**Driverless low-lift pallet truck: product brief**

**Who and why**
- Small factories and warehouses that order from our materials-handling catalogue move full bulk boxes by hand truck.
- They want the same moves without a driver and without wires or tape in the floor.
- Volume: 300 a year.

**Load and fit**
- Payload 1,500 kg, centred 600 mm from the fork heel; it may stand up to 100 mm off the centreline.
- Folding bulk boxes 1,200 x 1,000 x 975 mm, entered from the 1,000 mm side. Openings: 75 to 380 mm from the centreline, 105 mm high.
- 800 x 1,200 mm pallets to EN 13698-1, entered from the 800 mm side. Openings: 227.5 mm wide beside a 145 mm centre block, 100 mm high.
- Carry the box at least 80 mm clear of the floor. Raise it in under 5 s and hold it without power.

**Travel**
- 0.9 m/s laden, on dry indoor concrete with slopes up to 3 %.
- 4 hours between charges, with half the trips empty. It charges itself.

**Size and mass**
- Without load: at most 1,800 mm long, 1,000 mm wide and 1,400 mm high.
- Turns on the spot within a 1,500 mm radius.
- At most 400 kg, so that truck and load can share a 2-tonne goods lift.

**Safety and service**
- ISO 3691-4 for driverless trucks; ISO 13854 for crushing gaps.
- A warning light that is visible over the load from every side.
- A dead truck can be isolated, pushed away and charged without taking covers off.

**Cost**
- Works cost below EUR 16,000.
- Dedicated tooling below EUR 15,000 in total.

The designer's answer:

**Getting 1,500 kg through a 100 mm opening**

The opening rules out most layouts. A flat carrier with its drive under the load would need motor and wheel inside 100 mm. A counterbalanced truck fails on mass: 1,150 mm forks in an 1,800 mm truck leave 650 mm behind the heel, so even a counterweight at the very back needs 1500 × 600/650 = 1,380 kg. The load must therefore stand on rollers in the forks, with drive, battery and controls in a head behind them.

I set the forks at 85 mm lowered and 205 mm raised. That leaves 15 mm under a pallet and carries the box 205 − 105 = 100 mm off the floor. Each fork is 175 mm wide with 210 mm between them, which fits both sets of openings.

An 80 mm roller nearly fills the 85 mm below the fork's top. Its top stands higher than the underside of the 6 mm fork skin, so the skin gets a window. Two rollers sit in a pivoted bogie in each fork. With the forks up, the bogies stand 1,012 mm from the drive wheel and carry 1500 × 850/1012 = 1,260 kg. With the load 100 mm off centre, the drive wheel on the centreline cannot share the tilting moment, so the heavier bogie takes 1260/2 + 1500 × 100/385 = 1,020 kg. That is 510 kg a roller plus about 16 kg of the frame, which bought rollers rated at 550 kg just cover on a level floor. Across a 3 % slope they fall short: the middle of a full box, 588 mm up, moves 18 mm further out, which adds 1500 × 18/385/2 = 35 kg and makes 561 kg. Stronger rollers must be chosen.

**One cylinder, four rollers**

Heel and tips of the forks must rise together. Separate cylinders in the forks would need matched flows and would rise unevenly under an off-centre load. I use one upright cylinder between chassis and fork frame. Two bell cranks, joined by a torsion tube, turn as the frame rises; they push a rod down each fork, and the rod swings a rocker that presses the bogie down. Two guide links, 387 mm above the cranks and also 130 mm long, keep the frame upright.

The lifted weight is 1,500 kg plus about 85 kg of frame, or 15.5 kN. A 50 mm bore has 1,963 mm², so it needs 79 bar before friction. The pump's relief valve opens at 125 bar, which is 24.5 kN. At 3.5 L/min the piston moves 30 mm/s, and its 119 mm stroke takes 4.0 s. An electric screw is the alternative: 15.5 kN at 30 mm/s is 465 W, and a self-locking screw of 35 % efficiency would need a 1.3 kW motor. The power pack manages with 0.8 kW, and holds the load on a check valve.

The rods work hardest at the bottom of the lift, where the rocker's arm is 129 mm against a 37 mm lever. About 6.2 kN a bogie gives 6.2 × 129/37 = 22 kN a rod, or 35 kN on the heavy side of an off-centre load. A 30 x 25 mm flat bar, 743 mm between pins, has an Euler load of π² × 210,000 × 39,060/743² = 147 kN. A threaded clevis at the head end levels each fork tip.

All main pivots use 20 mm hardened 42CrMo4 pins. From cylinder to rockers they run in filament-wound dry bushes: the cylinder's is 30 mm long and sees 15,500/(20 × 30) = 26 MPa, and the clevis's, 40 mm long, up to 35,000/(20 × 40) = 44 MPa, of 140 MPa allowed in motion. Nobody has to grease them.

**One wheel that drives and steers**

The fork rollers cannot swivel, so the head must be able to move sideways. Two fixed drive wheels under the head could not do that without scrubbing the rollers. One steered drive wheel can, and it saves a traction motor, which serves the cost.

On a 3 % slope with 2 % rolling resistance, 1,850 kg needs 1850 × 9.81 × 0.05 = 907 N, or 82 N·m at the 180 mm wheel. A 4.8 N·m motor through 27:1 gives about 118 N·m after losses. At 3,000 rpm the truck runs at 1.05 m/s. The 16 N·m brake holds 432 N·m at the wheel.

Turning the 70 mm tyre on the spot takes about 0.6 × 5,000 N × 70/4 mm = 52 N·m. A 200 W servo with a 40:1 gearhead drives a 22-tooth pinion on the 110-tooth slewing ring, 200:1 in all, for 105 N·m and 90°/s. Two sprung casters, 636 mm apart, steady the head with only 300 N of preload each, so the drive wheel keeps its grip.

**A frame from flat plate**

At 300 a year, castings and pressings would use up the tooling money. Chassis and fork frame are mostly laser-cut S235 and S355 plate, welded. Welding moves holes, so the crank and link bores are reamed in pairs afterwards, before the skirt closes the frame. The seat of the slewing ring is milled while the deck is a lone plate, and lies 50 mm clear of the nearest weld. The forks are folded S355 channels, open below for the linkage. Beside the roller window I estimate that the channel alone would see up to 200 MPa with the load centred, and 315 MPa with it 100 mm off centre, close to the yield of S355. A margin of 13 % won't take jolts, so a 45 x 10 mm bar is welded inside each flange there. The bars raise the fork's section modulus from 13.2 to 24.7 cm³, which leaves about 107 MPa, and 315 × 13.2/24.7 = 168 MPa off centre, less than half the yield. That leaves out the rocker axle's 20 mm bores through flange and bar. Without help from the axle lugs, about 14.6 cm³ remains there, or up to 285 MPa off centre; this section and the fatigue of its welds must be worked out before release.

The hood has the one large mould. An injection tool is out of reach, so it is vacuum formed in ABS with 3° of draft and a 3.6 mm wall. Two 110 mm hatches in its top reach the battery plug and the brake's hand release; a socket in the side takes a hand charger. Snap-in lids would have to be levered out, so each hatch has a 3 mm rubber flap, stuck down along its rear edge with 25 mm acrylic tape, that a finger in its hole lifts. The EPDM is primed first, or the tape would peel off it. The steering head turns under the brake's flap, so a label there, not in the model yet, must say to press a stop button first.

**The slot behind the head**

The cranks swing the fork frame up to 28 mm fore and aft. With the forks up, 25 mm stays free between the steel faces, enough for fingers. Lowered, the slot is about 46 mm and admits a hand, which would then be caught. Five contact edges line it and cut the power. They are 14 mm thick, so only 11 mm remains in front of the top ones, and of the side ones where they face the heel beam; there, protection depends on the edges working. The fork frame must stand 14 mm further from the head, plus whatever welding errors and pin play can close, so that fingers keep 25 mm there too.

**Eyes, power and cables**

Two safety scanners look out of notches in the front corners, and a contact bumper runs round the skirt. A post lifts the navigation lidar and the beacon; the beacon starts at 1,148 mm, above the carried box at 1,075 mm.

A 48 V, 40 Ah lithium iron phosphate battery holds 1,920 Wh. At a mean of 400 W that is 4.8 h to empty, and it weighs 26 kg. Contacts in the nose charge it at up to 60 A. The motor's leads hang in one wrapped loop above the steering axis, clipped at both ends; the fork sensors' leads cross the lift in free loops.

For assembly, rollers, rockers, rods and cranks go into the fork frame first. The frame is then pinned to the chassis and the cylinder. Drive, steering, casters, electrics and covers follow. A roller comes out after two set screws and its axle. Changing the drive wheel means hoisting the truck by two holes in the back plate, which I accept only with two stands under the head before anyone reaches beneath it. A stand could slip off the bare edges of the webs, so a flat seat is welded under each pair, with a 32 mm hole for the stand's 30 mm peg. Each stand must be rated for 500 kg, more than the whole truck.

**Against the brief**

- Payload: missed by the rollers across a 3 % slope with the load off centre; otherwise to be tested. The sums above cover cylinder and rods, but the stress in the forks is an estimate. The stronger rollers, the wider slot, a taller post, a hand drive for the steering and the stations are not drawn below yet, and nothing goes to the shop until these five are settled.
- Box and pallet entry: met, with at least 15 mm above and 20 mm beside each fork. Floor clearance: met, 100 mm. Lift: met, 4.0 s. Holding without power: met by the check valve.
- Speed: met head first, 1.05 m/s. Missed forks first: a 1,000 mm box is wider than the head and shades the scanners along its flanks, so the truck is held to 0.3 m/s there and in turns that swing the flank out. People in that shade go unseen, as does anyone right behind the truck when its forks are empty, so all forks-first moves, those turns and lowering must keep to fenced stations; other runs go head first. Each station needs safety scanners in two opposite corners, because box and truck hide their far side from a single one, and a safety-rated radio link that stops the truck unless they find it empty. Can the buyer work with such stations, and with 0.3 m/s in them? That is still to be asked.
- Slope: met, 82 of 118 N·m.
- Running time: to be tested; 4.8 h on the 400 W estimate. Self-charging: to be tested; the truck has its contacts, but the charging station is still to be designed, with the same fence, scanners and link, because the truck backs out of it forks first.
- Size: met. Length is at most 1,616 mm in mid-lift, width 896 mm over the bumper, height 1,209 mm.
- Turning radius: met, 1,250 mm raised and up to about 1,330 mm with the forks lower.
- Mass: estimated at 356 kg; to be weighed.
- ISO 3691-4: to be tested. ISO 13854: missed by distance alone, in the slot and under the sinking forks and load; the contact edges and the scanners, beside the box and around empty forks the stations', must make up for it.
- Light over the load: met for the box, 73 mm above it; a much taller pallet load would hide it. The post has 190 mm left to grow; how tall will the buyer's pallets be loaded? Dead truck: met for isolating and charging; the hood stays on, and the flaps over the plug and the brake lift by hand. Pushing it away: missed with the wheel hard over, otherwise to be tested. The release lever turns with the drive wheel, away from its hatch, so the reach with the wheel hard over is to be tested. A wheel left like that also blocks the push: turning it by the lever, 63 mm from the axis, would take 52/0.063 = 825 N, so the steering needs a hand drive.
- Works cost and tooling: not costed; parts, labour and moulds must be priced before release. Plate weldments, the formed hood, one cylinder and one traction motor serve them.

design.py (build123d, millimetres) builds the pieces and their assembly, and ends with product, the parts list, where each made piece names the folder of its shop programs. Its other words: bodies: what moves as one, the first standing still; joins: how the copies of a body hold; joints: a tree, each at 0 in the pose drawn; stops: copies that meet at the end of a range; loops: pins that close a linkage; couples: gears, screws, belts and cables; rolls: how it runs on the floor; springs: their two ends; cables: drawn only; order: each copy with the way it comes from, and how far; show: about six seconds of the product at work; along: threaded on before the wire is fixed; carries: the load of its use; yearly: how many are made in a year; spec: the ratings, loads, sizes and flows of such a product; drives: what moves each axis; tools: tool points with their payload; unit: two parts of one bought reducer or screw. Part 1 of 5:

FILE: design.py
"""Driverless low-lift pallet truck for 1500 kg, forks raised under a bulk box.

x runs from the head to the fork tips and is 0 at the heel face. Left is -y.
"""
from functools import cache
from math import acos, asin, atan2, cos, degrees, hypot, pi, radians, sin, tan

from build123d import *


X, Y, Z = Vector(1, 0, 0), Vector(0, 1, 0), Vector(0, 0, 1)
CUT = Mode.SUBTRACT
SIDES = (-1, 1)


def polar(radius, angle, centre=(0, 0)):
    return centre[0] + radius * cos(radians(angle)), centre[1] + radius * sin(radians(angle))


def circle_of(diameter, count, first=0, centre=(0, 0)):
    return [polar(diameter / 2, first + 360 * k / count, centre) for k in range(count)]


def corners(dx, dy, centre=(0, 0)):
    return [(centre[0] + a * dx / 2, centre[1] + b * dy / 2) for a in SIDES for b in SIDES]


# Head
NOSE_X, SEAM_X, SKIRT_TAIL = -410, -130, -14
HALF_W = 420
HEAD_TOP, CORNER_R, EDGE_R, SEAM = 678, 100, 20, 2
SKIRT_T, SKIRT_LOW, SKIRT_TOP = 5, 25, 175
INNER_W = HALF_W - SKIRT_T
HOOD_T, HOOD_LOW, HOOD_REAR = 3.6, SKIRT_TOP + SEAM, SEAM_X - SEAM
SIDE_DRAFT, TOP_DRAFT, NOTCH_DRAFT = 3, 3, 3  # draft for the forming tool
NOTCH_X, NOTCH_TOP, NOTCH_R, NOTCH_RIM, NOTCH_CORNER = -288, 245, 12, 8, 40
# The notch's wall in plan. It opens along the nose until the two scanners' fields meet at the bumper, and along the side
NOTCH_WALL = [(NOSE_X, 100), (NOTCH_X, 385), (-238, 417)]
# A low rebate in the hood's lower edge carries the notch on, so that the scanner sees back along the side
REBATE_WALL, REBATE_TOP, REBATE_R, REBATE_RIM = [(-310, 367), (-160, 418)], 204, 8, 7
HATCH_D, HATCHES = 110, [(-238, 322), (-262, 84)]  # over the battery plug and the brake's hand release
HATCH_T, HATCH_FLAP, HATCH_GRIP, HATCH_GRIP_D = 3, ((0, -10), 130, 150, 12), (0, 40), 25  # flap: centre, width, height, corner
LIGHT_Z, LIGHT_H, LIGHT_LEG, LIGHT_SCREW = 105, 40, 28, 45
HOLDER_T, STRIP_T, LENS_T = 3, 2, 4
BUMPER_Z, BUMPER_H, BUMPER_T = 44, 38, 28
ACCESS_HOLE, ACCESS_D = (-62, 80), 24
CHARGE_SOCKET_AT = (-85, 620)  # for a hand charger, in the right side
COVER_T = 2
BUTTON_Y, SOCKET_Y, PANEL_HOLE = 315, 250, 22.4  # right button, socket and speaker

# Chassis plates
PLATE_T, DECK_T, DECK_TOP, HEEL_T = 10, 15, 255, 20
FINGER_GAP = 25  # ISO 13854: what is left between the head and the fork frame where they come closest
TAIL_X, WALL_X = -PLATE_T - FINGER_GAP, -HEEL_T - FINGER_GAP
ROOF_X = (SEAM_X + TAIL_X) / 2
DECK_LOW, DECK_REAR, BAY_Y, ROOF_Y = DECK_TOP - DECK_T, -67, 250, 70
ROOF_TOP = HEAD_TOP - EDGE_R - SEAM
ROOF_LOW = ROOF_TOP - PLATE_T
BULKHEAD_FRONT, BULKHEAD_REAR, BULKHEAD_FOOT, WEB_STEP_X = -330, -95, -108, -338
BAR_W, BAR_L, BAR_TOP, COVER_SCREW_Y = 20, 320, HEAD_TOP - COVER_T, (125, 370)
BAR_X = (SEAM_X + BAR_W / 2, TAIL_X - BAR_W / 2)
HOOD_SCREW_X, HOOD_SCREW_Y, HOOD_SCREW_Z = -210, 60, DECK_TOP - DECK_T / 2
BUMPER_SCREW_X, BUMPER_SCREW_Y, BUMPER_LEAD_Y = (-240, -110), 120, 140
CHARGER_Z, CHARGER_WINDOW, CHARGER_HOLES = 120, (126, 64, 6), corners(150, 50)  # window: width, height, corner
DECK_WAYS, WEB_WAY, WAY_D = [(-356, -152), (-384, 0), (-356, 152)], (-381, 105), 24
BEAM_W, BEAM_H, BEAM_L = 20, 30, 330
WEB_LOW, STAND_X, STAND_L, STAND_D = 70, -320, 70, 32  # seats for two stands, under the webs
PAD_X, PAD_D, PAD_H = -167, 25, 17  # the hood's top rests on two rubber pads
SHELF_T, SCANNER_AT, SCANNER_D, SCANNER_BASE, SCANNER_PCD, SCANNER_TURN = 5, (-335, 362), 60, 80, 72, 37
SCANNER_SINK, JACK_TURN = 15, 25  # each scanner hangs under its shelf on three screws, and is levelled by a set screw beside each
# Contact edges line the slot between head and fork frame, where a hand would be caught in lifting
GUARD_W, GUARD_H, TOP_GUARD_L, TOP_GUARD_Y, SIDE_GUARD_Y, SIDE_GUARD_Z = 15, 14, 200, 210, 264, (125, 625)

# Forks
LIFT, FORK_LOWERED = 120, 85
FORK_TOP = FORK_LOWERED + LIFT
FORK_L, FORK_W, FORK_H, FORK_T, FORK_R, FORK_Y = 1150, 175, 72, 6, 8, 192.5
FORK_IN = FORK_W / 2 - FORK_T
TOE_X, TOE_W, TOE_RISE, TIP_SENSOR_Z = 1030, 80, 16, FORK_TOP - 28
WINDOW_X, WINDOW_W = (645, 918), 126
FORK_BAR_X, FORK_BAR_H = (600, 940), 45  # stiffens the flanges beside the window
BACK_W, BACK_TOP, HEEL_TOP, SLING_D, SLING_AT = 640, 780, 290, 40, (250, 735)
ROD_WAY_W, ROD_WAY_TOP, HEEL_WAY, HEEL_WAY_D = 76, FORK_TOP - 4, (122, 172), 14
HEEL_SENSOR_Y, HEEL_SENSOR_Z = 134, FORK_TOP + 30  # faces the stringer and deck boards of an EN 13698-1 pallet
CONDUIT_D, CONDUIT_WALL, CONDUIT_X, CONDUIT_Z = 12, 1.5, (70, 950), FORK_TOP - 21
CONDUIT_Y = FORK_Y - FORK_IN + CONDUIT_D / 2
TIP_PIN, TIP_ROLLER_D, TIP_BORE, DRIVER_WAY_D = (985, LIFT + 37), 56, 20.3, 12

# Lift linkage as (x, z)
LINK_T, CRANK_T, LINK_GAP, EYE_R, LUG_R, HEEL_R, WEB_R, LUG_CORNER = 20, 40, 1, 20, 17, 21, 24, 12
LUG_Y, WEB_Y = (LINK_T + PLATE_T) / 2 + LINK_GAP, (CRANK_T + PLATE_T) / 2 + LINK_GAP
STACK, CRANK_STACK, SPACER_L = 2 * LUG_Y + PLATE_T, 2 * WEB_Y + PLATE_T, (CRANK_T - LINK_T) / 2
CRANK_L, CRANK_ANGLE, CRANK_DROP, CRANK_LEAD, CRANK_NOSE_R, CRANK_WAIST = 130, 38, 39.5, 10, 18, (146, -24, -8)
HEEL_PIN, LINK_RISE = (-45, LIFT + 93), 387
CRANK_PIN = polar(-CRANK_L, CRANK_ANGLE, HEEL_PIN)
CLEVIS_PIN = polar(CRANK_DROP, CRANK_ANGLE - CRANK_LEAD - 90, HEEL_PIN)
LINK_PIN, LINK_END = (CRANK_PIN[0], CRANK_PIN[1] + LINK_RISE), (HEEL_PIN[0], HEEL_PIN[1] + LINK_RISE)
TORSION_AT, TORSION_D, TORSION_WALL, TORSION_L, VENT_D = (80, -12), 42, 5, 2 * FORK_Y - CRANK_T, 10
ROLLER_D, ROLLER_W, ROLLER_PITCH, HUB_D, SHIM_T, ROLLER_PLAY, BOGIE_H = 80, 70, 85, 64, 2, 0.25, 36
BOGIE_PIN = (762, ROLLER_D / 2)
ROCKER_L, ROCKER_LEVER, ROCKER_KNEE, ROCKER_PIN_Z, ROCKER_R = 130, 38, 98, LIFT + 27, 18
ROCKER_ANGLE = -degrees(asin((ROCKER_PIN_Z - BOGIE_PIN[1]) / ROCKER_L))
ROCKER_PIN = polar(-ROCKER_L, ROCKER_ANGLE, BOGIE_PIN)
ROD_PIN = polar(ROCKER_LEVER, ROCKER_ANGLE + ROCKER_KNEE, ROCKER_PIN)
ROD_SPAN = hypot(ROD_PIN[0] - CLEVIS_PIN[0], ROD_PIN[1] - CLEVIS_PIN[1])
ROD_ANGLE = degrees(atan2(ROD_PIN[1] - CLEVIS_PIN[1], ROD_PIN[0] - CLEVIS_PIN[0]))
BOGIE_Y = ROLLER_W / 2 + SHIM_T + ROLLER_PLAY + PLATE_T / 2
ROCKER_Y = BOGIE_Y + PLATE_T + LINK_GAP
ROCKER_W, ROCKER_TUBE_L = 2 * ROCKER_Y + PLATE_T, 2 * ROCKER_Y - PLATE_T
ROCKER_TUBE_AT, ROCKER_TUBE_D = (32, 4), 25
AXLE_LUG_Y, AXLE_LUG_L, BOSS_D, ROD_EYE_L, EYE_PIN_L = ROCKER_Y + PLATE_T + LINK_GAP, 130, 32, ROCKER_TUBE_L - 2 * LINK_GAP, ROCKER_W - LINK_GAP
ROD_W, ROD_H, ROD_THREAD, ROD_THREAD_L, ROD_START, ROD_COPE = 30, 25, 20, 48, 44, 12
ROD_L = round(ROD_SPAN - ROD_START - ROD_COPE)
CLEVIS_H, CLEVIS_L, CLEVIS_SLOT, CLEVIS_SLOT_R = 28, 70, 38, 6
PIN_BORE, PIN_D, PIN_HEAD_D, PIN_HEAD_H, BUSH_D, PRESS = 20, 19.95, 38, 4, 23, 0.04
HEAVY_BUSH_D, HEAVY_BUSH_L = 24, 30  # filament-wound bushes carry the load path from the cylinder to the rockers
LOCK_D, LOCK_R, ROLL_PIN_D, ROLL_PIN_L, PIN_TAIL = 5, 14.5, 4, CLEVIS_H, 3  # a screw through each pin's head holds it and keeps it from turning
SET_L, DOG_D, DOG_L, GROOVE_D, GROOVE_W = 8, 3.5, 2.5, 17, 3.7  # an ISO 4028 set screw stands in a groove of each axle
TRUNNION_SEAT, TRUNNION_HEAD = 20.03, (26, 1.5)
BEARING_D, BEARING_W, BEARING_SEAT, HUB_SEAT = 47, 14, 19.98, 46.98  # 6204: g6 on the standing axle, N7 in the turning hub

# Lift cylinder
FOOT_PIN, RAM_PIN, RAM_LUG_T, RAM_RIB_RISE = (-85, 280), (-85, 649), 15, 22
RAM_D, RAM_L, BARREL_D, BARREL_BORE, BARREL_TOP, BARREL_FLOOR, PORT_Z, BREATHER_Z = 40, 221, 66, 50, 219, 29, 37, 201
RAM_LUG_Y = (RAM_D + RAM_LUG_T) / 2 + LINK_GAP
RAM_STACK = 2 * RAM_LUG_Y + RAM_LUG_T
GLAND_THREAD, GLAND_CORE, GLAND_IN, GLAND_H, GLAND_BORE, SPANNER_D, PISTON_NOSE, PISTON_H, BREATHER_D = 55, 53.4, 16, 10, 40.3, 5, 13, 40, 3
RAM_STOP_D, RAM_STOP_H = 46, 55  # this collar meets the gland, and keeps the two guide rings 46 apart
# Grooves as diameter, from, to
GLAND_NECK, GUIDE_SEAT, WIPER_SEAT = (52.6, -3, 0), (43, -9.7, 0), (48, 3, 7)
SEAL_SEAT, BAND_SEAT = (42, 30 - RAM_L, 36 - RAM_L), (47, 15.5 - RAM_L, 25.2 - RAM_L)
PORT_D, PORT_PITCH, PORT_STUD = 13.16, 1.337, 12  # G1/4, ISO 1179
COLLAR_D, COLLAR_TOP, PORT_FACE = 78, 52, 37.5
NIPPLE, NIPPLE_L, ADAPTER_L, VALVE_L = (14, 1.5), 10, 7, 30  # 24 degree cone, size 8L, ISO 8434-1
SWIVEL_L, SWIVEL_GRIP, FERRULE_D, FERRULE_L, HOSE_END_L, ELBOW_R, ELBOW_DROP, ELBOW_LEAN, HOSE_R = 14, 8, 17, 26, 44, 20, 52, 45, 100


def lowered(drop):
    """The piston's travel and the rockers' turn when the forks are this far down."""
    angle = degrees(asin(sin(radians(CRANK_ANGLE)) - drop / CRANK_L))
    heel = polar(CRANK_L, angle, CRANK_PIN)
    shift = heel[0] - HEEL_PIN[0]
    clevis = polar(CRANK_DROP, angle - CRANK_LEAD - 90, heel)
    dx, dz = clevis[0] - ROCKER_PIN[0] - shift, clevis[1] - ROCKER_PIN[1] + drop
    lever = degrees(atan2(dz, dx) - acos((dx ** 2 + dz ** 2 + ROCKER_LEVER ** 2 - ROD_SPAN ** 2) / (2 * hypot(dx, dz) * ROCKER_LEVER)))
    return hypot(RAM_PIN[1] - FOOT_PIN[1] - drop, shift) - RAM_PIN[1] + FOOT_PIN[1], lever - ROCKER_ANGLE - ROCKER_KNEE


STROKE = round(-lowered(LIFT)[0])

# Drive and steering
STEER_X, WHEEL_D, WHEEL_W, RIM_D, WHEEL_PCD = -250, 180, 70, 150, 70
AXLE_Z = WHEEL_D / 2
MODULE, RING_TEETH, PINION_TEETH, BACKLASH, PINION_ANGLE, PINION_W, PINION_BORE = 2, 110, 22, 0.15, 135, 20, 14
PINION_AT, ANGLE_AT = [polar(MODULE * (RING_TEETH + PINION_TEETH) / 2, side * PINION_ANGLE, (STEER_X, 0)) for side in (1, -1)]  # gearmotor, and angle encoder
RING_LOW, RING_TOP, RING_PILOT, RING_RACE, GEARHEAD_PILOT = DECK_LOW - 28, DECK_LOW - 3, 104, 156, 50
RING_HOLES, RING_SEAT, RING_SEAT_D = circle_of(128, 8, 22.5), DECK_LOW + 1, 160  # the seat is faced on the lone plate, and lies 50 clear of the nearest seam
CASE_HOLES = [polar(92, angle) for angle in (0, 30, 150, 180, 240, 300)]
CASE_LOW, NECK_D, NECK_TOP, BEVEL_Y = RING_LOW - 28, 90, 275, 60
HELICAL_RATIO, BEVEL_RATIO = 4.5, 6
NECK_HOLES, MOTOR_HOLES, BRAKE_HOLES, ENCODER_HOLES = circle_of(64, 4), circle_of(145, 4, 45), circle_of(96, 3, 60), circle_of(68, 2, 90)
FLANGE_D, FLANGE_T, MOTOR_PILOT, MOTOR_L, BRAKE_H, RELEASE_ANGLE = 166, 18, 110, 166, 40, 120
MOTOR_Z = NECK_TOP + FLANGE_T
BRAKE_Z = MOTOR_Z + MOTOR_L
OUTLET_Z, BRAKE_TOP = BRAKE_Z - 24, BRAKE_Z + BRAKE_H
GEARHEAD_HOLES, GEARHEAD_TOP, GEARHEAD_RATIO, ANGLE_TOP = circle_of(90, 4, 45), DECK_TOP + 75, 40, DECK_TOP + 52
SERVO_HOLES, SERVO_PILOT, SERVO_FLANGE, SERVO_L = circle_of(70, 4, 45), 50, 7, 92
STOP_POSTS = [polar(134, side * 103, (STEER_X, 0)) for side in SIDES]
STEER_SENSORS = [polar(127, angle, (STEER_X, 0)) for angle in (-86, 86, 0)]  # both locks, and straight ahead
STOP_D, STOP_BORE, STOP_FLANGE, BUFFER_D, BUFFER_BORE, BUFFER_L = 20, 13, 2, 28, 19.4, 40

# Casters
CASTER_X, CASTER_Y, CASTER_H, CASTER_D, CASTER_TRAIL, CASTER_DROOP, CASTER_RISE = -200, 318, 130, 100, 35, 3, 18
CASTER_HOLES, GUIDE_PITCH, GUIDE_D, GUIDE_THREAD, SLEEVE_D, SLEEVE_WALL = corners(60, 80), 124, 19.7, (12, 1.5), 28, 3
GUIDES = [(CASTER_X + end * GUIDE_PITCH / 2, side * CASTER_Y) for side in SIDES for end in SIDES]
SLEEVE_LOW, SLEEVE_TOP, SPRING_LOW = CASTER_H - 4, DECK_LOW - CASTER_RISE, CASTER_H + PLATE_T
SPRING_D, SPRING_WIRE, SPRING_L, SPRING_FREE, SPRING_COILS = 40, 4, DECK_LOW - SPRING_LOW, 122, 8  # 300 N on each caster

# Post and what it carries
POST_X, POST_D, POST_W, POST_WALL, POST_TOP = -97, 50, 80, 4, 1083
PLINTH_T, PLINTH_WAY, FOOT_T = 20, (-120, 124), 15  # way: its front and its width
FOOT_LOW = BAR_TOP + PLINTH_T
POST_FRONT, POST_LOW = POST_X - POST_D / 2, FOOT_LOW + FOOT_T
FOOT_W, FOOT_SCREW_Y, POST_WAY = 200, 85, (-106, 20, 70, 6)
MAST_FRONT, MAST_REAR, MAST_W, MAST_TOP, MAST_CHEEK = -258, -62, 110, 1148, -190
MAST_SCREW_X = (-170, -85)
LIDAR_X, LIDAR_D, LIDAR_HOLES = -218, 72, circle_of(52, 2, 90)
BEACON_X, BEACON_D, BEACON_H, BEACON_HOLES = -165, 72, 61, circle_of(44, 2, 90)
SPOT_AT, SPOT_D, SPOT_TILT, SPOT_PITCH = (-192, 1034), 42, 35, 24
CONSOLE_LOW, CONSOLE_TOP, CONSOLE_W, CONSOLE_WALL, CONSOLE_FOOT, CONSOLE_BROW, CONSOLE_LIP = 789, 897, 220, 3, -225, -194, 18
CONSOLE_SLOPE = degrees(atan2(CONSOLE_BROW - CONSOLE_FOOT, CONSOLE_TOP - CONSOLE_LOW))
CONSOLE_Z, LAMP_WAY_D, LAMP_WAY_Z = (CONSOLE_LOW + CONSOLE_TOP) / 2, 10, POST_TOP - 28
CONSOLE_HOLES = corners(44, 60, (0, CONSOLE_Z))
PANEL_T, PANEL_H, PANEL_HOLES = 3, 108, corners(200, 90)
SCREEN_AT, SCREEN_SIZE, SCREEN_PITCH, PICTURE = (-40, 0), (107, 69), (118, 60), (95, 54)  # a 4.3 inch module is 105.5 x 67.2
PILOT_AT, KEY_AT, RESET_AT = (84, -22), (46, 20), (84, 20)  # key and reset button
ANTENNA_AT = (-195, -40)

# Battery, power pack and electrics
BULKHEAD_IN, BULKHEAD_OUT = FORK_Y + LUG_Y - PLATE_T / 2, FORK_Y + LUG_Y + PLATE_T / 2
BATTERY_AT, BATTERY_SIZE, CLAMP_X, CLAMP_T, CLAMP_Y, CLAMP_RISE = (-166, 309), (230, 160, 340), (-185, -150), 4, 249, 28
BATTERY_TOP, BATTERY_FOOT = DECK_TOP + BATTERY_SIZE[2], (BATTERY_SIZE[0] - 4, BATTERY_SIZE[1] - 4)
RAIL_L, RAIL_T, RAIL_H, RAIL_PLAY, WASHER_T = 160, 6, 12, 0.5, 1.6
PLUG_AT, PLUG_SIZE, SOCKET_H, PLUG_SPIGOT = HATCHES[0], (72, 40, 30), 6, (56, 24, 14)
CHOCK_AT = (BATTERY_AT[0] - BATTERY_FOOT[0] / 2, 258)
CHOCK_SCREW = (CHOCK_AT[0] - CLAMP_Y + BULKHEAD_OUT, CHOCK_AT[1])
PACK_AT, PACK_Z, PACK_W, PACK_H, PACK_PITCH = (-222, -345), 420, 116, 56, 82
PACK_FACE, BRACKET_T, BRACKET_FOOT = PACK_AT[0] + PACK_W / 2, 5, 26
PACK_FEET = [(PACK_FACE + BRACKET_FOOT, PACK_AT[1] + side * PACK_PITCH / 2) for side in SIDES]
SHEET_T, EAR_T = 6, 3
POWER_X, POWER_Z, CONTROL_Z = (-326, -104), (262, 490), (458, 600)
POWER_HOLES = corners(196, 204, (sum(POWER_X) / 2, sum(POWER_Z) / 2))
CONTROL_HOLES = corners(2 * (FORK_Y + LUG_Y), 110, (0, sum(CONTROL_Z) / 2))
# The guide link covers one sensor with the forks up, and the other with them down. Each is set in a slot, and along its thread to this gap.
LIFT_SENSORS, LIFT_GAP, LIFT_SLOT, LIFT_HOLES = [(-81, 589), (-81, 484)], 2.5, (12.5, 24), [(-110, 510), (-110, 600)]
SENSOR_SET_BACK = 1
LEFT_WAY, RIGHT_WAY = ((-258, 560), 116, 130, 6), ((-260, 620), 112, 30, 10)  # centre, width, height, corner
# Each unit: centre on its plate, width, height, depth
TRACTION_DRIVE, STEERING_DRIVE, FUSE_BLOCK = ((-262, 355), 100, 130, 58), ((-152, 370), 62, 100, 40), ((-180, 462), 48, 36, 44)
COMPUTER, SAFETY = ((0, 528), 130, 120, 52), ((-142, 528), 80, 110, 58)
CONTACTOR, FUSE, CONVERTER = ((-226, 470), 56, 64, 52), ((-297, 520), 28, 84, 30), ((-245, 350), 100, 64, 38)
CONTROL_FUSE, PRECHARGE = ((-292, 436), 24, 40, 18), ((-226, 565), 40, 36, 25)
BOARD_AT, BOARD_SIZE, BOARD_T, STANDOFF_H = (144, 528), (104, 84), 1.6, 10
BOARD_HOLES, PLUG_PITCH = corners(94, 74), 3.81
BOARD_PLUGS = {"supply": (-34, -34), "lower": (-8, -34), "inputs": (-36, 34), "upper": (12, 34)}  # pin 1 of each header

# Clips that anchor the steering loop, the lift loops and the battery's leads
CLIP_H, CLIP_W, CLIP_REACH, CLIP_Z, TRIM_T = 8, 10, 13, 462, 1.5
LOOP_D, LOOP_CLIP_H, LOOP_REACH, LOOP_T, ANCHOR_T = 19, 12, 18, 3, 5
LOOP_KNEE, LOOP_LEAN = (91, BRAKE_Z + 8), 30  # radius and height at which the loop, rising from the terminal box, leans toward the steering axis
LOOP_START = polar(21, 90 + LOOP_LEAN, LOOP_KNEE)
LOOP_END, LOOP_RISER = (-230, -130, 345), (-302, LOOP_CLIP_H - BULKHEAD_IN, 390)
LIFT_LANES = [(CONDUIT_Y, -1, (-206, 150)), (HEEL_SENSOR_Y, 1, (-194, 158))]  # y on the back plate, side of the clip's screw, clip on the deck
BUS_LANES, BUS_CLIP_Y = [(566, -1), (578, 1)], 110  # height on the back of the control plate, side of the clip's screw

# Bulk box
BOX_L, BOX_W, BOX_LOW, BOX_BASE, BOX_CORNER, BOX_WALL_TOP, BOX_TOP, BOX_WALL = 1200, 1000, 100, 382, 430, 1012, 1075, 35
DOOR_L, DOOR_LOW, DOOR_CHAMFER, LATCH_PITCH = 824, 677, (54, 90), 556

PITCH = {3: 0.5, 4: 0.7, 5: 0.8, 6: 1, 8: 1.25, 10: 1.5, 12: 1.75}
CLEAR = {3: 3.4, 4: 4.5, 5: 5.5, 6: 6.6, 8: 9, 10: 11}
CAP_HEAD = {3: (5.5, 2.5), 4: (7, 3), 5: (8.5, 4), 6: (10, 5), 8: (13, 6), 10: (16, 8), 12: (18, 10)}  # ISO 4762: head, key
BUTTON_HEAD = {3: (5.7, 1.65, 2), 4: (7.6, 2.2, 2.5), 5: (9.5, 2.75, 3)}  # ISO 7380: head, height, key


# Features

def block(x, y, z, mode=Mode.ADD):
    with Locations((sum(x) / 2, sum(y) / 2, sum(z) / 2)):
        Box(abs(x[1] - x[0]), abs(y[1] - y[0]), abs(z[1] - z[0]), mode=mode)


def peg(diameter, start, way, length, mode=Mode.ADD):
    with Locations(Plane(start, z_dir=way)):
        Cylinder(diameter / 2, length, align=(Align.CENTER, Align.CENTER, Align.MIN), mode=mode)


def disc(diameter, low, high, at=(0, 0), mode=Mode.ADD):
    peg(diameter, (*at, low), Z, high - low, mode)


def holes(diameter, *spots):
    with Locations(*spots):
        Hole(diameter / 2, depth=2 * BOX_L)


def bores(diameter, spots):
    """Blind holes, each as (mouth, way, depth)."""
    for mouth, way, depth in spots:
        peg(diameter, mouth, way, depth, CUT)


def lock_hole(at, angle):
    """The hole beside a pivot bore for the screw through the pin's head."""
    holes(LOCK_D, polar(LOCK_R, angle, at))


def set_screw_hole(at):
    peg(LOCK_D, (*at, 0), -Y, EYE_R, CUT)


def both(size):
    return -size / 2, size / 2


def outline(*points, radius=0, plane=Plane.XY):
    """A closed outline; a third number is that corner's own radius."""
    with BuildSketch(plane) as sketch:
        with BuildLine():
            Polyline(*[p[:2] for p in points], close=True)
        make_face()
        for p in points:
            if r := p[2] if len(p) > 2 else radius:
                fillet(sketch.vertices().sort_by_distance((*p[:2], 0))[0], r)
    face = sketch.sketch.face()
    return face if face.normal_at().dot(plane.z_dir) > 0 else -face


def mirrored(*half):
    """The points of one half of an outline, and their mirror image about its first axis."""
    return [*half, *[(p[0], -p[1], *p[2:]) for p in reversed(half)]]


def profile(points):
    """Half the section of a turned piece, from (diameter, z) points."""
    return outline(*[(d / 2, z) for d, z in points], plane=Plane.XZ)


def lobes(*circles):
    """The tangent outline round (x, y, radius) circles in anticlockwise order; a negative radius is a hollow."""
    pairs = list(zip(circles, circles[1:] + circles[:1]))
    normals = [degrees(atan2(b[1] - a[1], b[0] - a[0]) - acos((a[2] - b[2]) / hypot(b[0] - a[0], b[1] - a[1]))) for a, b in pairs]
    with BuildSketch() as sketch:
        with BuildLine():
            for k, (a, b) in enumerate(pairs):
                hollow = a[2] < 0
                CenterArc(a[:2], abs(a[2]), normals[k - 1] + 180 * hollow, (normals[k] - normals[k - 1]) % 360 - 360 * hollow)
                Line(polar(a[2], normals[k], a), polar(b[2], normals[k], b))
        make_face()
    return sketch.sketch


def folded(points, thickness, radius, plane=Plane.XY):
    """The section of a bent strip. Its outside follows the points, always turning left; radius is the inner one."""
    spots = [Vector(p) for p in points]
    normals = [Z.cross(b - a).normalized() for a, b in zip(spots, spots[1:])]
    inner = [p + (m + n) * (thickness / (1 + m.dot(n))) for p, m, n in zip(spots, normals[:1] + normals, normals + normals[-1:])]
    bends = [0, *[1] * (len(points) - 2), 0]
    return outline(*[(p.X, p.Y, b * (radius + thickness)) for p, b in zip(spots, bends)], *[(p.X, p.Y, b * radius) for p, b in zip(inner[::-1], bends)], plane=plane)


def corner_band(outside, thickness, leg):
    """A strip round a corner of the skirt, about the corner's centre."""
    return folded([(outside, -leg), (outside, outside), (-leg, outside)], thickness, outside - thickness)


def light_band(outside, thickness, leg, height):
    """Such a strip with rounded ends."""
    with BuildPart() as part:
        extrude(corner_band(outside, thickness, leg), height / 2, both=True)
        fillet(part.edges().filter_by(Plane.XY).filter_by(lambda e: min(e.center().X, e.center().Y) < 0.1 - leg), height / 2 - 3)
    return part.part


def gear(teeth):
    """Involute teeth of 20 degrees, the first on +x."""
    pitch_r = MODULE * teeth / 2
    base, tip, root = pitch_r * cos(radians(20)), pitch_r + MODULE, pitch_r - 1.25 * MODULE
    foot = max(base, root)
    involute = lambda r: tan(acos(base / r)) - acos(base / r)
    half = lambda r: degrees((pi * MODULE / 2 - BACKLASH) / (2 * pitch_r) + involute(pitch_r) - involute(r))
    with BuildLine() as tooth:
        for side in SIDES:
            ThreePointArc(*[polar(r, side * half(r)) for r in (foot, pitch_r, tip)])
            if foot > root:
                Line(polar(root, side * half(foot)), polar(foot, side * half(foot)))
        CenterArc((0, 0), tip, -half(tip), 2 * half(tip))
        CenterArc((0, 0), root, half(foot), 360 / teeth - 2 * half(foot))
    face = Face(Wire([edge.rotate(Axis.Z, 360 * k / teeth) for k in range(teeth) for edge in tooth.edges()]))
    return face if face.normal_at().Z > 0 else -face


def hexagon(across, z=0):
    with BuildSketch(Plane.XY.offset(z)) as sketch:
        RegularPolygon(across / 2, 6, major_radius=False)
    return sketch.sketch


def slot(centre, width, height, radius, z=0):
    return outline(*[(centre[0] + a * width / 2, centre[1] + b * height / 2) for a, b in ((-1, -1), (1, -1), (1, 1), (-1, 1))], radius=radius, plane=Plane.XY.offset(z))


def ring(outside, inside, low, high):
    with BuildPart() as part:
        disc(outside, low, high)
        holes(inside, (0, 0))
    return part.part


def ears(unit):
    """The two screw holes of an electrical unit, on its plate."""
    (u, v), width, _, _ = unit
    return [(u + side * (width / 2 + 6), v) for side in SIDES]


def side_wall(x):
    """Half the width inside the hood at x."""
    return HALF_W - HOOD_T - (HOOD_REAR - x) * tan(radians(SIDE_DRAFT))


def notch_wall(behind, nose, side):
    """The wall of the right scanner notch, moved this far into the head, from x = nose to y = side."""
    a, b, c = map(Vector, NOTCH_WALL)
    first, second = (b - a).normalized(), (c - b).normalized()
    corner = b + (first + second).cross(Z) * (behind / (1 + first.dot(second)))
    start, end = corner + first * ((nose - corner.X) / first.X), corner + second * ((side - corner.Y) / second.Y)
    return [(start.X, start.Y), (corner.X, corner.Y, NOTCH_CORNER - behind), (end.X, end.Y)]


def rebate_wall(behind, x):
    """The point at x on the wall of the right rebate, moved this far into the head."""
    a, b = map(Vector, REBATE_WALL)
    way = (b - a).normalized()
    return x, a.Y + ((x - a.X) * way.Y - behind) / way.X


# Each as (point, outward direction)
HOOD_SCREWS = [(Vector(NOSE_X + HOOD_T, side * HOOD_SCREW_Y, HOOD_SCREW_Z), -X) for side in SIDES] + [
    (Vector(HOOD_SCREW_X, side * side_wall(HOOD_SCREW_X), HOOD_SCREW_Z), Vector(polar(1, side * (90 + SIDE_DRAFT)))) for side in SIDES]
BUMPER_SCREWS = [(Vector(NOSE_X + SKIRT_T, side * BUMPER_SCREW_Y, BUMPER_Z), -X) for side in SIDES] + [
    (Vector(x, side * INNER_W, BUMPER_Z), Y * side) for side in SIDES for x in BUMPER_SCREW_X]
CORNERS = [Location((NOSE_X + CORNER_R, side * (HALF_W - CORNER_R), 0), (0, 0, 135 - 45 * side)) for side in SIDES]
HOLDER_SCREWS = [(Vector(CORNER_R - SKIRT_T - HOLDER_T, -LIGHT_SCREW, LIGHT_Z), X), (Vector(-LIGHT_SCREW, CORNER_R - SKIRT_T - HOLDER_T, LIGHT_Z), Y)]
LIGHT_SCREWS = [((corner * Pos(p)).position, way.rotate(Axis.Z, 135 - 45 * side)) for side, corner in zip(SIDES, CORNERS) for p, way in HOLDER_SCREWS]
COVER_SCREWS = [(x, side * y) for side in SIDES for x in BAR_X for y in COVER_SCREW_Y]
FOOT_HOLES = [(x, side * FOOT_SCREW_Y) for x in BAR_X for side in SIDES]
SCANNER_HOLES, JACK_HOLES = circle_of(SCANNER_PCD, 3), circle_of(SCANNER_PCD, 3, JACK_TURN)
HATCH_PLANES = [Plane((x, y, HEAD_TOP - (HOOD_REAR - x) * tan(radians(TOP_DRAFT))), Y, Z.rotate(Axis.Y, -TOP_DRAFT)) for x, y in HATCHES]
COVER_DEVICES = [(ROOF_X, side * y) for y in (BUTTON_Y, SOCKET_Y) for side in SIDES]
PANEL_PLANE = Plane(((CONSOLE_FOOT + CONSOLE_BROW) / 2, 0, CONSOLE_Z), -Y, (-cos(radians(CONSOLE_SLOPE)), 0, sin(radians(CONSOLE_SLOPE))))


# Chassis

def make_skirt():
    plan = [(SKIRT_TAIL, HALF_W), (NOSE_X, HALF_W), (NOSE_X, -HALF_W), (SKIRT_TAIL, -HALF_W)]
    light = light_band(CORNER_R + 1, SKIRT_T + 2, LIGHT_LEG, LIGHT_H)
    with BuildPart() as part:
        extrude(folded(plan, SKIRT_T, CORNER_R - SKIRT_T, Plane.XY.offset(SKIRT_LOW)), ROOF_TOP - SKIRT_LOW)
        block((NOSE_X - 1, SEAM_X), both(3 * HALF_W), (SKIRT_TOP, HEAD_TOP), CUT)
        extrude(outline((SKIRT_TAIL, 68), (0, 68), (0, HEAD_TOP), (TAIL_X, HEAD_TOP), (TAIL_X, 90, 10), plane=Plane.XZ), HALF_W + 1, both=True, mode=CUT)  # finger gap to the load
        for corner in CORNERS:
            add(corner * Pos(0, 0, LIGHT_Z) * light, mode=CUT)
        peg(ACCESS_D, (ACCESS_HOLE[0], -HALF_W, ACCESS_HOLE[1]), Y, 2 * HALF_W, CUT)
        peg(PANEL_HOLE, (CHARGE_SOCKET_AT[0], INNER_W, CHARGE_SOCKET_AT[1]), Y, SKIRT_T, CUT)
        extrude(Pos(NOSE_X) * Plane.YZ.location * slot((0, CHARGER_Z), *CHARGER_WINDOW), SKIRT_T, mode=CUT)
        bores(CLEAR[5], [((NOSE_X, y, CHARGER_Z + z), X, SKIRT_T) for y, z in CHARGER_HOLES])
        peg(10, (NOSE_X, BUMPER_LEAD_Y, BUMPER_Z), X, SKIRT_T, CUT)
        bores(CLEAR[5], [(p, way, SKIRT_T) for p, way in BUMPER_SCREWS])
        bores(5, [(p, way, HOLDER_T + SKIRT_T) for p, way in LIGHT_SCREWS])
    return part.part


def make_deck():
    *nose, (x, _) = notch_wall(HOOD_T + 2, NOSE_X + HOOD_T, side_wall(NOTCH_WALL[-1][0]))
    edge = mirrored(*nose, (x, side_wall(x)), (HOOD_REAR - 8, side_wall(HOOD_REAR - 8)), (HOOD_REAR, INNER_W), (WALL_X - SKIRT_T, INNER_W), (WALL_X - SKIRT_T, BAY_Y), (DECK_REAR, BAY_Y, 8))
    with BuildPart() as part:
        extrude(outline(*edge), DECK_T)
        holes(RING_PILOT, (STEER_X, 0))
        disc(RING_SEAT_D, 0, RING_SEAT - DECK_LOW, (STEER_X, 0), CUT)
        holes(GEARHEAD_PILOT, PINION_AT, ANGLE_AT)
        holes(CLEAR[8], *[(STEER_X + x, y) for x, y in RING_HOLES])
        holes(6, *[(at[0] + x, at[1] + y) for at in (PINION_AT, ANGLE_AT) for x, y in GEARHEAD_HOLES])
        holes(12, *STOP_POSTS, *STEER_SENSORS, *GUIDES)
        holes(8, *PACK_FEET, CHOCK_SCREW)
        bores(4, [((x, side * (y + turn * CLIP_REACH), DECK_T), -Z, 10) for side in SIDES for _, turn, (x, y) in LIFT_LANES])
        holes(WAY_D, *DECK_WAYS)
        bores(5, [(p - Z * DECK_LOW, -way, 16) for p, way in HOOD_SCREWS])
    return part.part


def make_deck_beam():
    """Spreads the cylinder's thrust across the deck."""
    with BuildPart() as part:
        block(both(BEAM_W), both(BEAM_L), (-BEAM_H, 0))
    return part.part


def make_battery_rail():
    """Welded along the side that faces away from the battery."""
    with BuildPart() as part:
        block(both(RAIL_L), (0, RAIL_T), (0, RAIL_H))
    return part.part


def make_web():
    (x, z), nose, step = CRANK_PIN, NOSE_X + SKIRT_T, SKIRT_TOP - SHELF_T
    with BuildPart() as part:
        extrude(outline((nose, WEB_LOW), (STAND_X + STAND_L / 2 + 5, WEB_LOW), (x + WEB_R, z - WEB_R, 22), (x + WEB_R, DECK_LOW), (WEB_STEP_X, DECK_LOW), (WEB_STEP_X, step, 3), (nose, step)), PLATE_T / 2, both=True)
        holes(PIN_BORE, CRANK_PIN)
        lock_hole(CRANK_PIN, 90)
        holes(70, (-290, 160))
        holes(WAY_D, WEB_WAY)
    return part.part


def make_stand_seat():
    """Welded under a pair of webs. The peg of a stand enters its hole while the drive wheel is changed."""
    with BuildPart() as part:
        extrude(slot((0, 0), STAND_L, CRANK_STACK + 12, 5), PLATE_T)
        holes(STAND_D, (0, 0))
    return part.part


def bulkhead(way):
    """Its foot is cut back for the cylinder's pin, and for the hose."""
    with BuildPart() as part:
        extrude(outline((BULKHEAD_FRONT, DECK_TOP), (BULKHEAD_FOOT, DECK_TOP), (BULKHEAD_FOOT, 340, 20), (BULKHEAD_REAR, 370, 20), (BULKHEAD_REAR, ROOF_LOW), (BULKHEAD_FRONT, ROOF_LOW)), PLATE_T / 2, both=True)
        extrude(slot(*way), PLATE_T, both=True, mode=CUT)
        holes(PIN_BORE, LINK_PIN)
        lock_hole(LINK_PIN, 180)
        bores(5, [((BULKHEAD_FRONT, z, 0), X, 12) for y, z in CONTROL_HOLES if y > 0])
    return part.part


def make_left_bulkhead():
    with BuildPart() as part:
        add(bulkhead(LEFT_WAY))
        holes(5, *POWER_HOLES, *LIFT_HOLES)
        holes(4, (LOOP_RISER[0] + LOOP_REACH, LOOP_RISER[2]))
    return part.part


def make_loop_anchor():
    """Welded to the left bulkhead; the steering loop's fixed end is clipped to it."""
    _, y, z = LOOP_END
    with BuildPart() as part:
        extrude(outline((-BULKHEAD_IN, z - 25), (y + LOOP_CLIP_H, z - 8, 4), (y + LOOP_CLIP_H, z + 8, 4), (-BULKHEAD_IN, z + 8)), ANCHOR_T)
        holes(4, (y - LOOP_REACH, z))
    return part.part


def make_sensor_bracket():
    """Holds the two lift sensors behind the left bulkhead, and passes the power plate's corner."""
    (x, high), (_, low) = LIFT_SENSORS
    front, step = LIFT_HOLES[0][0] - 10, LIFT_HOLES[0][1] - 10
    with BuildPart() as part:
        extrude(outline((front, step), (x - 16, step), (x - 16, low - 20), (x + 14, low - 20), (x + 14, high + 22), (front, high + 22), radius=4), EAR_T)
        for spot in LIFT_SENSORS:
            extrude(slot(spot, *LIFT_SLOT, 6), EAR_T, mode=CUT)
        holes(CLEAR[5], *LIFT_HOLES)
    return part.part


def make_right_bulkhead():
    with BuildPart() as part:
        add(bulkhead(RIGHT_WAY))
        holes(4, *ears(CONTACTOR), *ears(FUSE), *ears(CONVERTER), *ears(CONTROL_FUSE), *ears(PRECHARGE))
        holes(8, *[(x, BATTERY_TOP + CLAMP_RISE) for x in CLAMP_X])
    return part.part


def make_link_lug():
    drop = ROOF_LOW - LINK_PIN[1]
    with BuildPart() as part:
        extrude(outline((-EYE_R, -EYE_R, 15), (EYE_R, -EYE_R, 18), (50, drop), (-EYE_R, drop)), PLATE_T / 2, both=True)
        holes(PIN_BORE, (0, 0))
    return part.part


def make_cylinder_lug():
    """Its bore has the play that welding on a dummy pin needs."""
    foot = DECK_TOP - FOOT_PIN[1]
    with BuildPart() as part:
        extrude(outline((-36, foot), (LUG_R, foot), (LUG_R, LUG_R, LUG_CORNER), (-EYE_R, LUG_R, 15)), RAM_LUG_T / 2, both=True)
        holes(TIP_BORE, (0, 0))
        lock_hole((0, 0), 180)
    return part.part


def make_roof_plate():
    """One on each side; the ram ribs rise between them."""
    ear = BULKHEAD_OUT + 7
    with BuildPart() as part:
        extrude(outline((SEAM_X, ROOF_Y), (TAIL_X, ROOF_Y), (TAIL_X, INNER_W), (SEAM_X, INNER_W), (SEAM_X, ear, 6), (-180, ear, 6), (-180, 160, 6), (SEAM_X, 140, 6)), PLATE_T / 2, both=True)
        extrude(slot((RAM_PIN[0], ROOF_Y), PIN_HEAD_D + 4, 112, 10), PLATE_T, both=True, mode=CUT)  # the way of the cylinder's pin
        holes(6, (PAD_X, FORK_Y))
        holes(40, *COVER_DEVICES[1::2])
    return part.part


def make_rear_wall():
    with BuildPart() as part:
        block(both(INNER_W - BAY_Y), (SKIRT_LOW, ROOF_LOW), (0, SKIRT_T))
        for row in range(6):  # cooling slots
            extrude(slot((0, 470 + 20 * row), 110, 8, 3), SKIRT_T, mode=CUT)
    return part.part


def make_scanner_shelf():
    """The floor of a scanner notch and its rebate."""
    nose, tail = NOSE_X + SKIRT_T, REBATE_WALL[1][0] - 20
    start = notch_wall(HOOD_T + 1, nose + 10, INNER_W)[0]
    with BuildPart() as part:
        extrude(outline(start, (*rebate_wall(HOOD_T + 1, NOTCH_X - 2), 6), rebate_wall(HOOD_T + 1, tail), (tail, INNER_W), (nose, INNER_W, CORNER_R - SKIRT_T), (nose, 120)), SHELF_T / 2, both=True)
        holes(SCANNER_D + 2, SCANNER_AT)
        holes(CLEAR[4], *circle_of(SCANNER_PCD, 3, SCANNER_TURN, SCANNER_AT))
        holes(4, *circle_of(SCANNER_PCD, 3, SCANNER_TURN + JACK_TURN, SCANNER_AT))
    return part.part


def make_cover_bar():
    with BuildPart() as part:
        block(both(BAR_W), (ROOF_Y, ROOF_Y + BAR_L), (0, BAR_TOP - ROOF_TOP))
        holes(5, *[(0, y) for y in COVER_SCREW_Y])
        holes(8, (0, FOOT_SCREW_Y))
    return part.part


# Covers and lights

@cache
def hood_body(inset, low, rear):
    """The hood as a solid, inset from its outer skin, with a scanner notch in each front corner."""
    with BuildPart() as notch:
        wall = notch_wall(inset, NOSE_X - 25, HALF_W + 25)
        extrude(outline(*wall, (wall[-1][0], 2 * HALF_W), (2 * NOSE_X, 2 * HALF_W), (2 * NOSE_X, wall[0][1])), HEAD_TOP)
        split(bisect_by=Plane((NOTCH_X, 0, NOTCH_TOP + inset), z_dir=Z.rotate(Axis.Y, NOTCH_DRAFT)), keep=Keep.BOTTOM)
        fillet(notch.faces().sort_by(Axis.Z)[-1].edges().filter_by(lambda e: e.center().X > NOSE_X and e.center().Y < HALF_W + 25), NOTCH_R + inset)
        mirror(about=Plane.XZ)
    with BuildPart() as rebate:
        extrude(outline(rebate_wall(inset, NOSE_X), rebate_wall(inset, TAIL_X), (NOSE_X, 2 * HALF_W)), HEAD_TOP)
        split(bisect_by=Plane((NOTCH_X, 0, REBATE_TOP + inset), z_dir=Z.rotate(Axis.Y, NOTCH_DRAFT)), keep=Keep.BOTTOM)
        fillet(rebate.faces().sort_by(Axis.Z)[-1].edges().sort_by(Axis.Y)[0], REBATE_R + inset)
        mirror(about=Plane.XZ)
    with BuildPart() as body:
        for x in (rear, NOSE_X + inset):
            half = HALF_W - inset - (HOOD_REAR - x) * tan(radians(SIDE_DRAFT))
            top = HEAD_TOP - inset - (HOOD_REAR - x) * tan(radians(TOP_DRAFT))
            with BuildSketch(Plane.YZ.offset(x)):
                Polygon((-half, low), (half, low), (half, top), (-half, top), align=None)
        loft(ruled=True)
        fillet(body.faces().sort_by(Axis.X)[0].edges().filter_by(Axis.Z), CORNER_R - inset)
        fillet(body.faces().sort_by(Axis.Z)[-1].edges().filter_by(lambda e: e.center().X < rear - 1), EDGE_R - inset)
        for recess, rim in ((notch, NOTCH_RIM), (rebate, REBATE_RIM)):
            add(recess.part, mode=CUT)
            fillet([e for e in body.edges(Select.NEW) if e.center().Z > low + 1], rim - inset)
    return body.part


def make_hood():
    with BuildPart() as part:
        add(hood_body(0, HOOD_LOW, HOOD_REAR))
        add(hood_body(HOOD_T, HOOD_LOW - 25, HOOD_REAR + 25), mode=CUT)
        bores(CLEAR[6], [(p - way, way, HOOD_T + 2) for p, way in HOOD_SCREWS])
        bores(HATCH_D, [(plane.origin + plane.z_dir, -plane.z_dir, HOOD_T + 2) for plane in HATCH_PLANES])
    return part.part


def make_hatch():
    """A flap of sheet rubber, taped down along its rear edge; a finger in its hole lifts it."""
    with BuildPart() as part:
        extrude(slot(*HATCH_FLAP), HATCH_T)
        holes(HATCH_GRIP_D, HATCH_GRIP)
    return part.part


def make_contact_edge(length):
    """A hollow rubber strip on a self-adhesive foot, along y."""
    with BuildPart() as part:
        half = GUARD_W / 2
        extrude(outline((-half, 0), (half, 0), (half, GUARD_H, 6), (-half, GUARD_H, 6), plane=Plane.XZ), length / 2, both=True)
    return part.part


def make_hood_pad():
    with BuildPart() as part:
        disc(PAD_D, 0, PAD_H)
        disc(6, -PLATE_T, 0)
    return part.part


def make_top_cover():
    """One on each side of the post's foot, about its middle in x."""
    half = (TAIL_X - SEAM_X) / 2
    with BuildPart() as part:
        extrude(folded([(HALF_W, HEAD_TOP - EDGE_R - 1), (HALF_W, HEAD_TOP), (FOOT_W / 2 + 1, HEAD_TOP)], COVER_T, EDGE_R - COVER_T, Plane.YZ), half, both=True)
        holes(CLEAR[5], *[(x - ROOF_X, y, HEAD_TOP) for x in BAR_X for y in COVER_SCREW_Y])
        holes(PANEL_HOLE, *[(0, y, HEAD_TOP) for y in (BUTTON_Y, SOCKET_Y)])
    return part.part


def make_light_holder():
    with BuildPart() as part:
        extrude(corner_band(CORNER_R - SKIRT_T, HOLDER_T, LIGHT_SCREW + 9), LIGHT_H / 2 + 2, both=True)
        bores(CLEAR[5], [(p - Z * LIGHT_Z, way, HOLDER_T) for p, way in HOLDER_SCREWS])
        for p, way in HOLDER_SCREWS:
            peg(8, Vector(p.X, -16, 0) if way == X else Vector(-16, p.Y, 0), way, HOLDER_T, CUT)
    return part.part


def make_light_strip():
    return light_band(CORNER_R - SKIRT_T + STRIP_T, STRIP_T, LIGHT_LEG - 3, LIGHT_H - 8)


def make_light_lens():
    return light_band(CORNER_R - SKIRT_T + STRIP_T + LENS_T, LENS_T, LIGHT_LEG - 1, LIGHT_H - 1)


def make_bumper():
    x, y = NOSE_X - BUMPER_T, HALF_W + BUMPER_T
    with BuildPart() as part:
        extrude(folded([(SKIRT_TAIL, y), (x, y), (x, -y), (SKIRT_TAIL, -y)], BUMPER_T, CORNER_R, Plane.XY.offset(BUMPER_Z)), BUMPER_H / 2, both=True)
        fillet(part.edges().filter_by(Plane.XY).filter_by(lambda e: hypot(max(NOSE_X + CORNER_R - e.center().X, 0), max(abs(e.center().Y) - HALF_W + CORNER_R, 0)) > CORNER_R + BUMPER_T - 1), 14)
        bores(5, [(p + way * SKIRT_T, way, 10) for p, way in BUMPER_SCREWS])
    return part.part


# Fork frame

def make_heel_beam():
    """The forks are butt welded to its face, and the side ribs stand on its back; the push rods pass between."""
    low, edge = FORK_TOP - FORK_H, BACK_W / 2
    way = [(FORK_Y - ROD_WAY_W / 2, low), (FORK_Y - ROD_WAY_W / 2, ROD_WAY_TOP, 8), (FORK_Y + ROD_WAY_W / 2, ROD_WAY_TOP, 8), (FORK_Y + ROD_WAY_W / 2, low), (edge, low, 6), (edge, HEEL_TOP)]
    with BuildPart() as part:
        extrude(outline(*way, *[(-p[0], *p[1:]) for p in reversed(way)]), HEEL_T)
        holes(12, *[(side * HEEL_SENSOR_Y, HEEL_SENSOR_Z) for side in SIDES])
        holes(HEEL_WAY_D, *[(side * HEEL_WAY[0], HEEL_WAY[1]) for side in SIDES])
    return part.part


def make_back_plate():
    """The truck is hoisted by its two sling holes."""
    with BuildPart() as part:
        extrude(outline((-BACK_W / 2, HEEL_TOP), (BACK_W / 2, HEEL_TOP), (BACK_W / 2, BACK_TOP, 60), (-BACK_W / 2, BACK_TOP, 60)), PLATE_T)
        holes(SLING_D, *[(side * SLING_AT[0], SLING_AT[1]) for side in SIDES])
        holes(4, *[(side * (y + turn * CLIP_REACH), CLIP_Z) for side in SIDES for y, turn, _ in LIFT_LANES])
    return part.part


# The toe's inside runs from the flange's inside to the nose; outside it is flush with the flange.
TOE_ROOT, TOE_NOSE = Vector(TOE_X, FORK_IN), Vector(FORK_L - FORK_T, TOE_W / 2 - FORK_T)
TOE_WAY = (TOE_NOSE - TOE_ROOT).normalized()
TOE_OUT = Z.cross(TOE_WAY)


def make_fork():
    half, flat, low = FORK_W / 2, FORK_W / 2 - FORK_R - FORK_T - 2, FORK_TOP - FORK_H
    shoulder = TOE_ROOT + TOE_WAY * ((flat - FORK_IN) / TOE_WAY.Y)
    with BuildPart() as part:
        extrude(folded([(half, low), (half, FORK_TOP), (-half, FORK_TOP), (-half, low)], FORK_T, FORK_R, Plane.YZ), TOE_X)
        extrude(outline(*mirrored((TOE_X, flat), (shoulder.X, flat), (TOE_NOSE.X, TOE_NOSE.Y, FORK_R)), plane=Plane.XY.offset(FORK_TOP)), -FORK_T)
        extrude(slot((sum(WINDOW_X) / 2, 0), WINDOW_X[1] - WINDOW_X[0], WINDOW_W, 12, FORK_TOP), -FORK_T, mode=CUT)
        peg(PIN_BORE, (ROCKER_PIN[0], -half, ROCKER_PIN[1]), Y, FORK_W, CUT)
        peg(DRIVER_WAY_D, (TIP_PIN[0] - LOCK_R, -half, TIP_PIN[1]), Y, FORK_W, CUT)
    return part.part

def make_toe():
    """Butt welded to both flanges, and all round the tongue of the fork's top. Its sides and its underside lead into the pallet."""
    low, root = FORK_TOP - FORK_H, TOE_ROOT + TOE_OUT * FORK_T
    nose = root + TOE_WAY * ((FORK_L - root.X) / TOE_WAY.X)
    with BuildPart() as cheek:
        flank = Plane(root, TOE_WAY, -TOE_OUT)
        extrude(outline((10, low), (100, low + TOE_RISE), (140, low + TOE_RISE), (140, low - 1), (10, low - 1), plane=flank), TOE_W / 2, both=True)
        extrude(outline((0, FORK_TOP - 12), (20, FORK_TOP), (0, FORK_TOP), plane=flank), FORK_T)
        mirror(about=Plane.XZ)
    with BuildPart() as part:
        extrude(folded([(root.X, -root.Y), (FORK_L, -nose.Y), (FORK_L, nose.Y), (root.X, root.Y)], FORK_T, FORK_R, Plane.XY.offset(low)), FORK_H)
        add(cheek.part, mode=CUT)
        block((FORK_L - FORK_T, FORK_L), both(TOE_W), (low, low + TOE_RISE), CUT)
        peg(12, (FORK_L, 0, TIP_SENSOR_Z), -X, FORK_T, CUT)
    return part.part


def make_axle_lug():
    """It stands out under the edge of the fork's window, and is welded in that rebate from above."""
    top, end = FORK_TOP - FORK_T - ROCKER_PIN[1], AXLE_LUG_L - EYE_R
    with BuildPart() as part:
        extrude(outline((-EYE_R, -LUG_R, LUG_CORNER), (EYE_R, -LUG_R, 20), (end, top - 10), (end, top), (-EYE_R, top)), PLATE_T / 2, both=True)
        holes(PIN_BORE, (0, 0))
        set_screw_hole((0, 0))
    return part.part


def make_fork_bar():
    """Welded inside a flange, below the conduit; it stands out under the flange's edge for the seam. Its bore clears the rocker's axle."""
    (start, end), x, top = FORK_BAR_X, ROCKER_PIN[0], FORK_BAR_H - LUG_R
    with BuildPart() as part:
        extrude(outline((start - x, -LUG_R), (end - x, -LUG_R), (end - x, top), (start - x, top)), PLATE_T / 2, both=True)
        holes(TIP_BORE, (0, 0))
    return part.part


HEEL_STEP = [(-HEEL_T, HEEL_TOP), (-PLATE_T, HEEL_TOP + 12)]  # where the ribs pass the weld between heel beam and back plate


def make_side_rib():
    (x, low), high = HEEL_PIN, LINK_END[1] + EYE_R
    with BuildPart() as part:
        extrude(outline((-HEEL_T, ROD_WAY_TOP), *HEEL_STEP, (-PLATE_T, high), (x - LUG_R, high, LUG_CORNER), (x - LUG_R, low + 24, 20), (x - HEEL_R, low + 12, 20), (x - HEEL_R, low - LUG_R, LUG_CORNER), (x + 6, low - LUG_R)),
                PLATE_T / 2, both=True)
        holes(PIN_BORE, HEEL_PIN, LINK_END)
        lock_hole(HEEL_PIN, 0)
        lock_hole(LINK_END, -90)
    return part.part
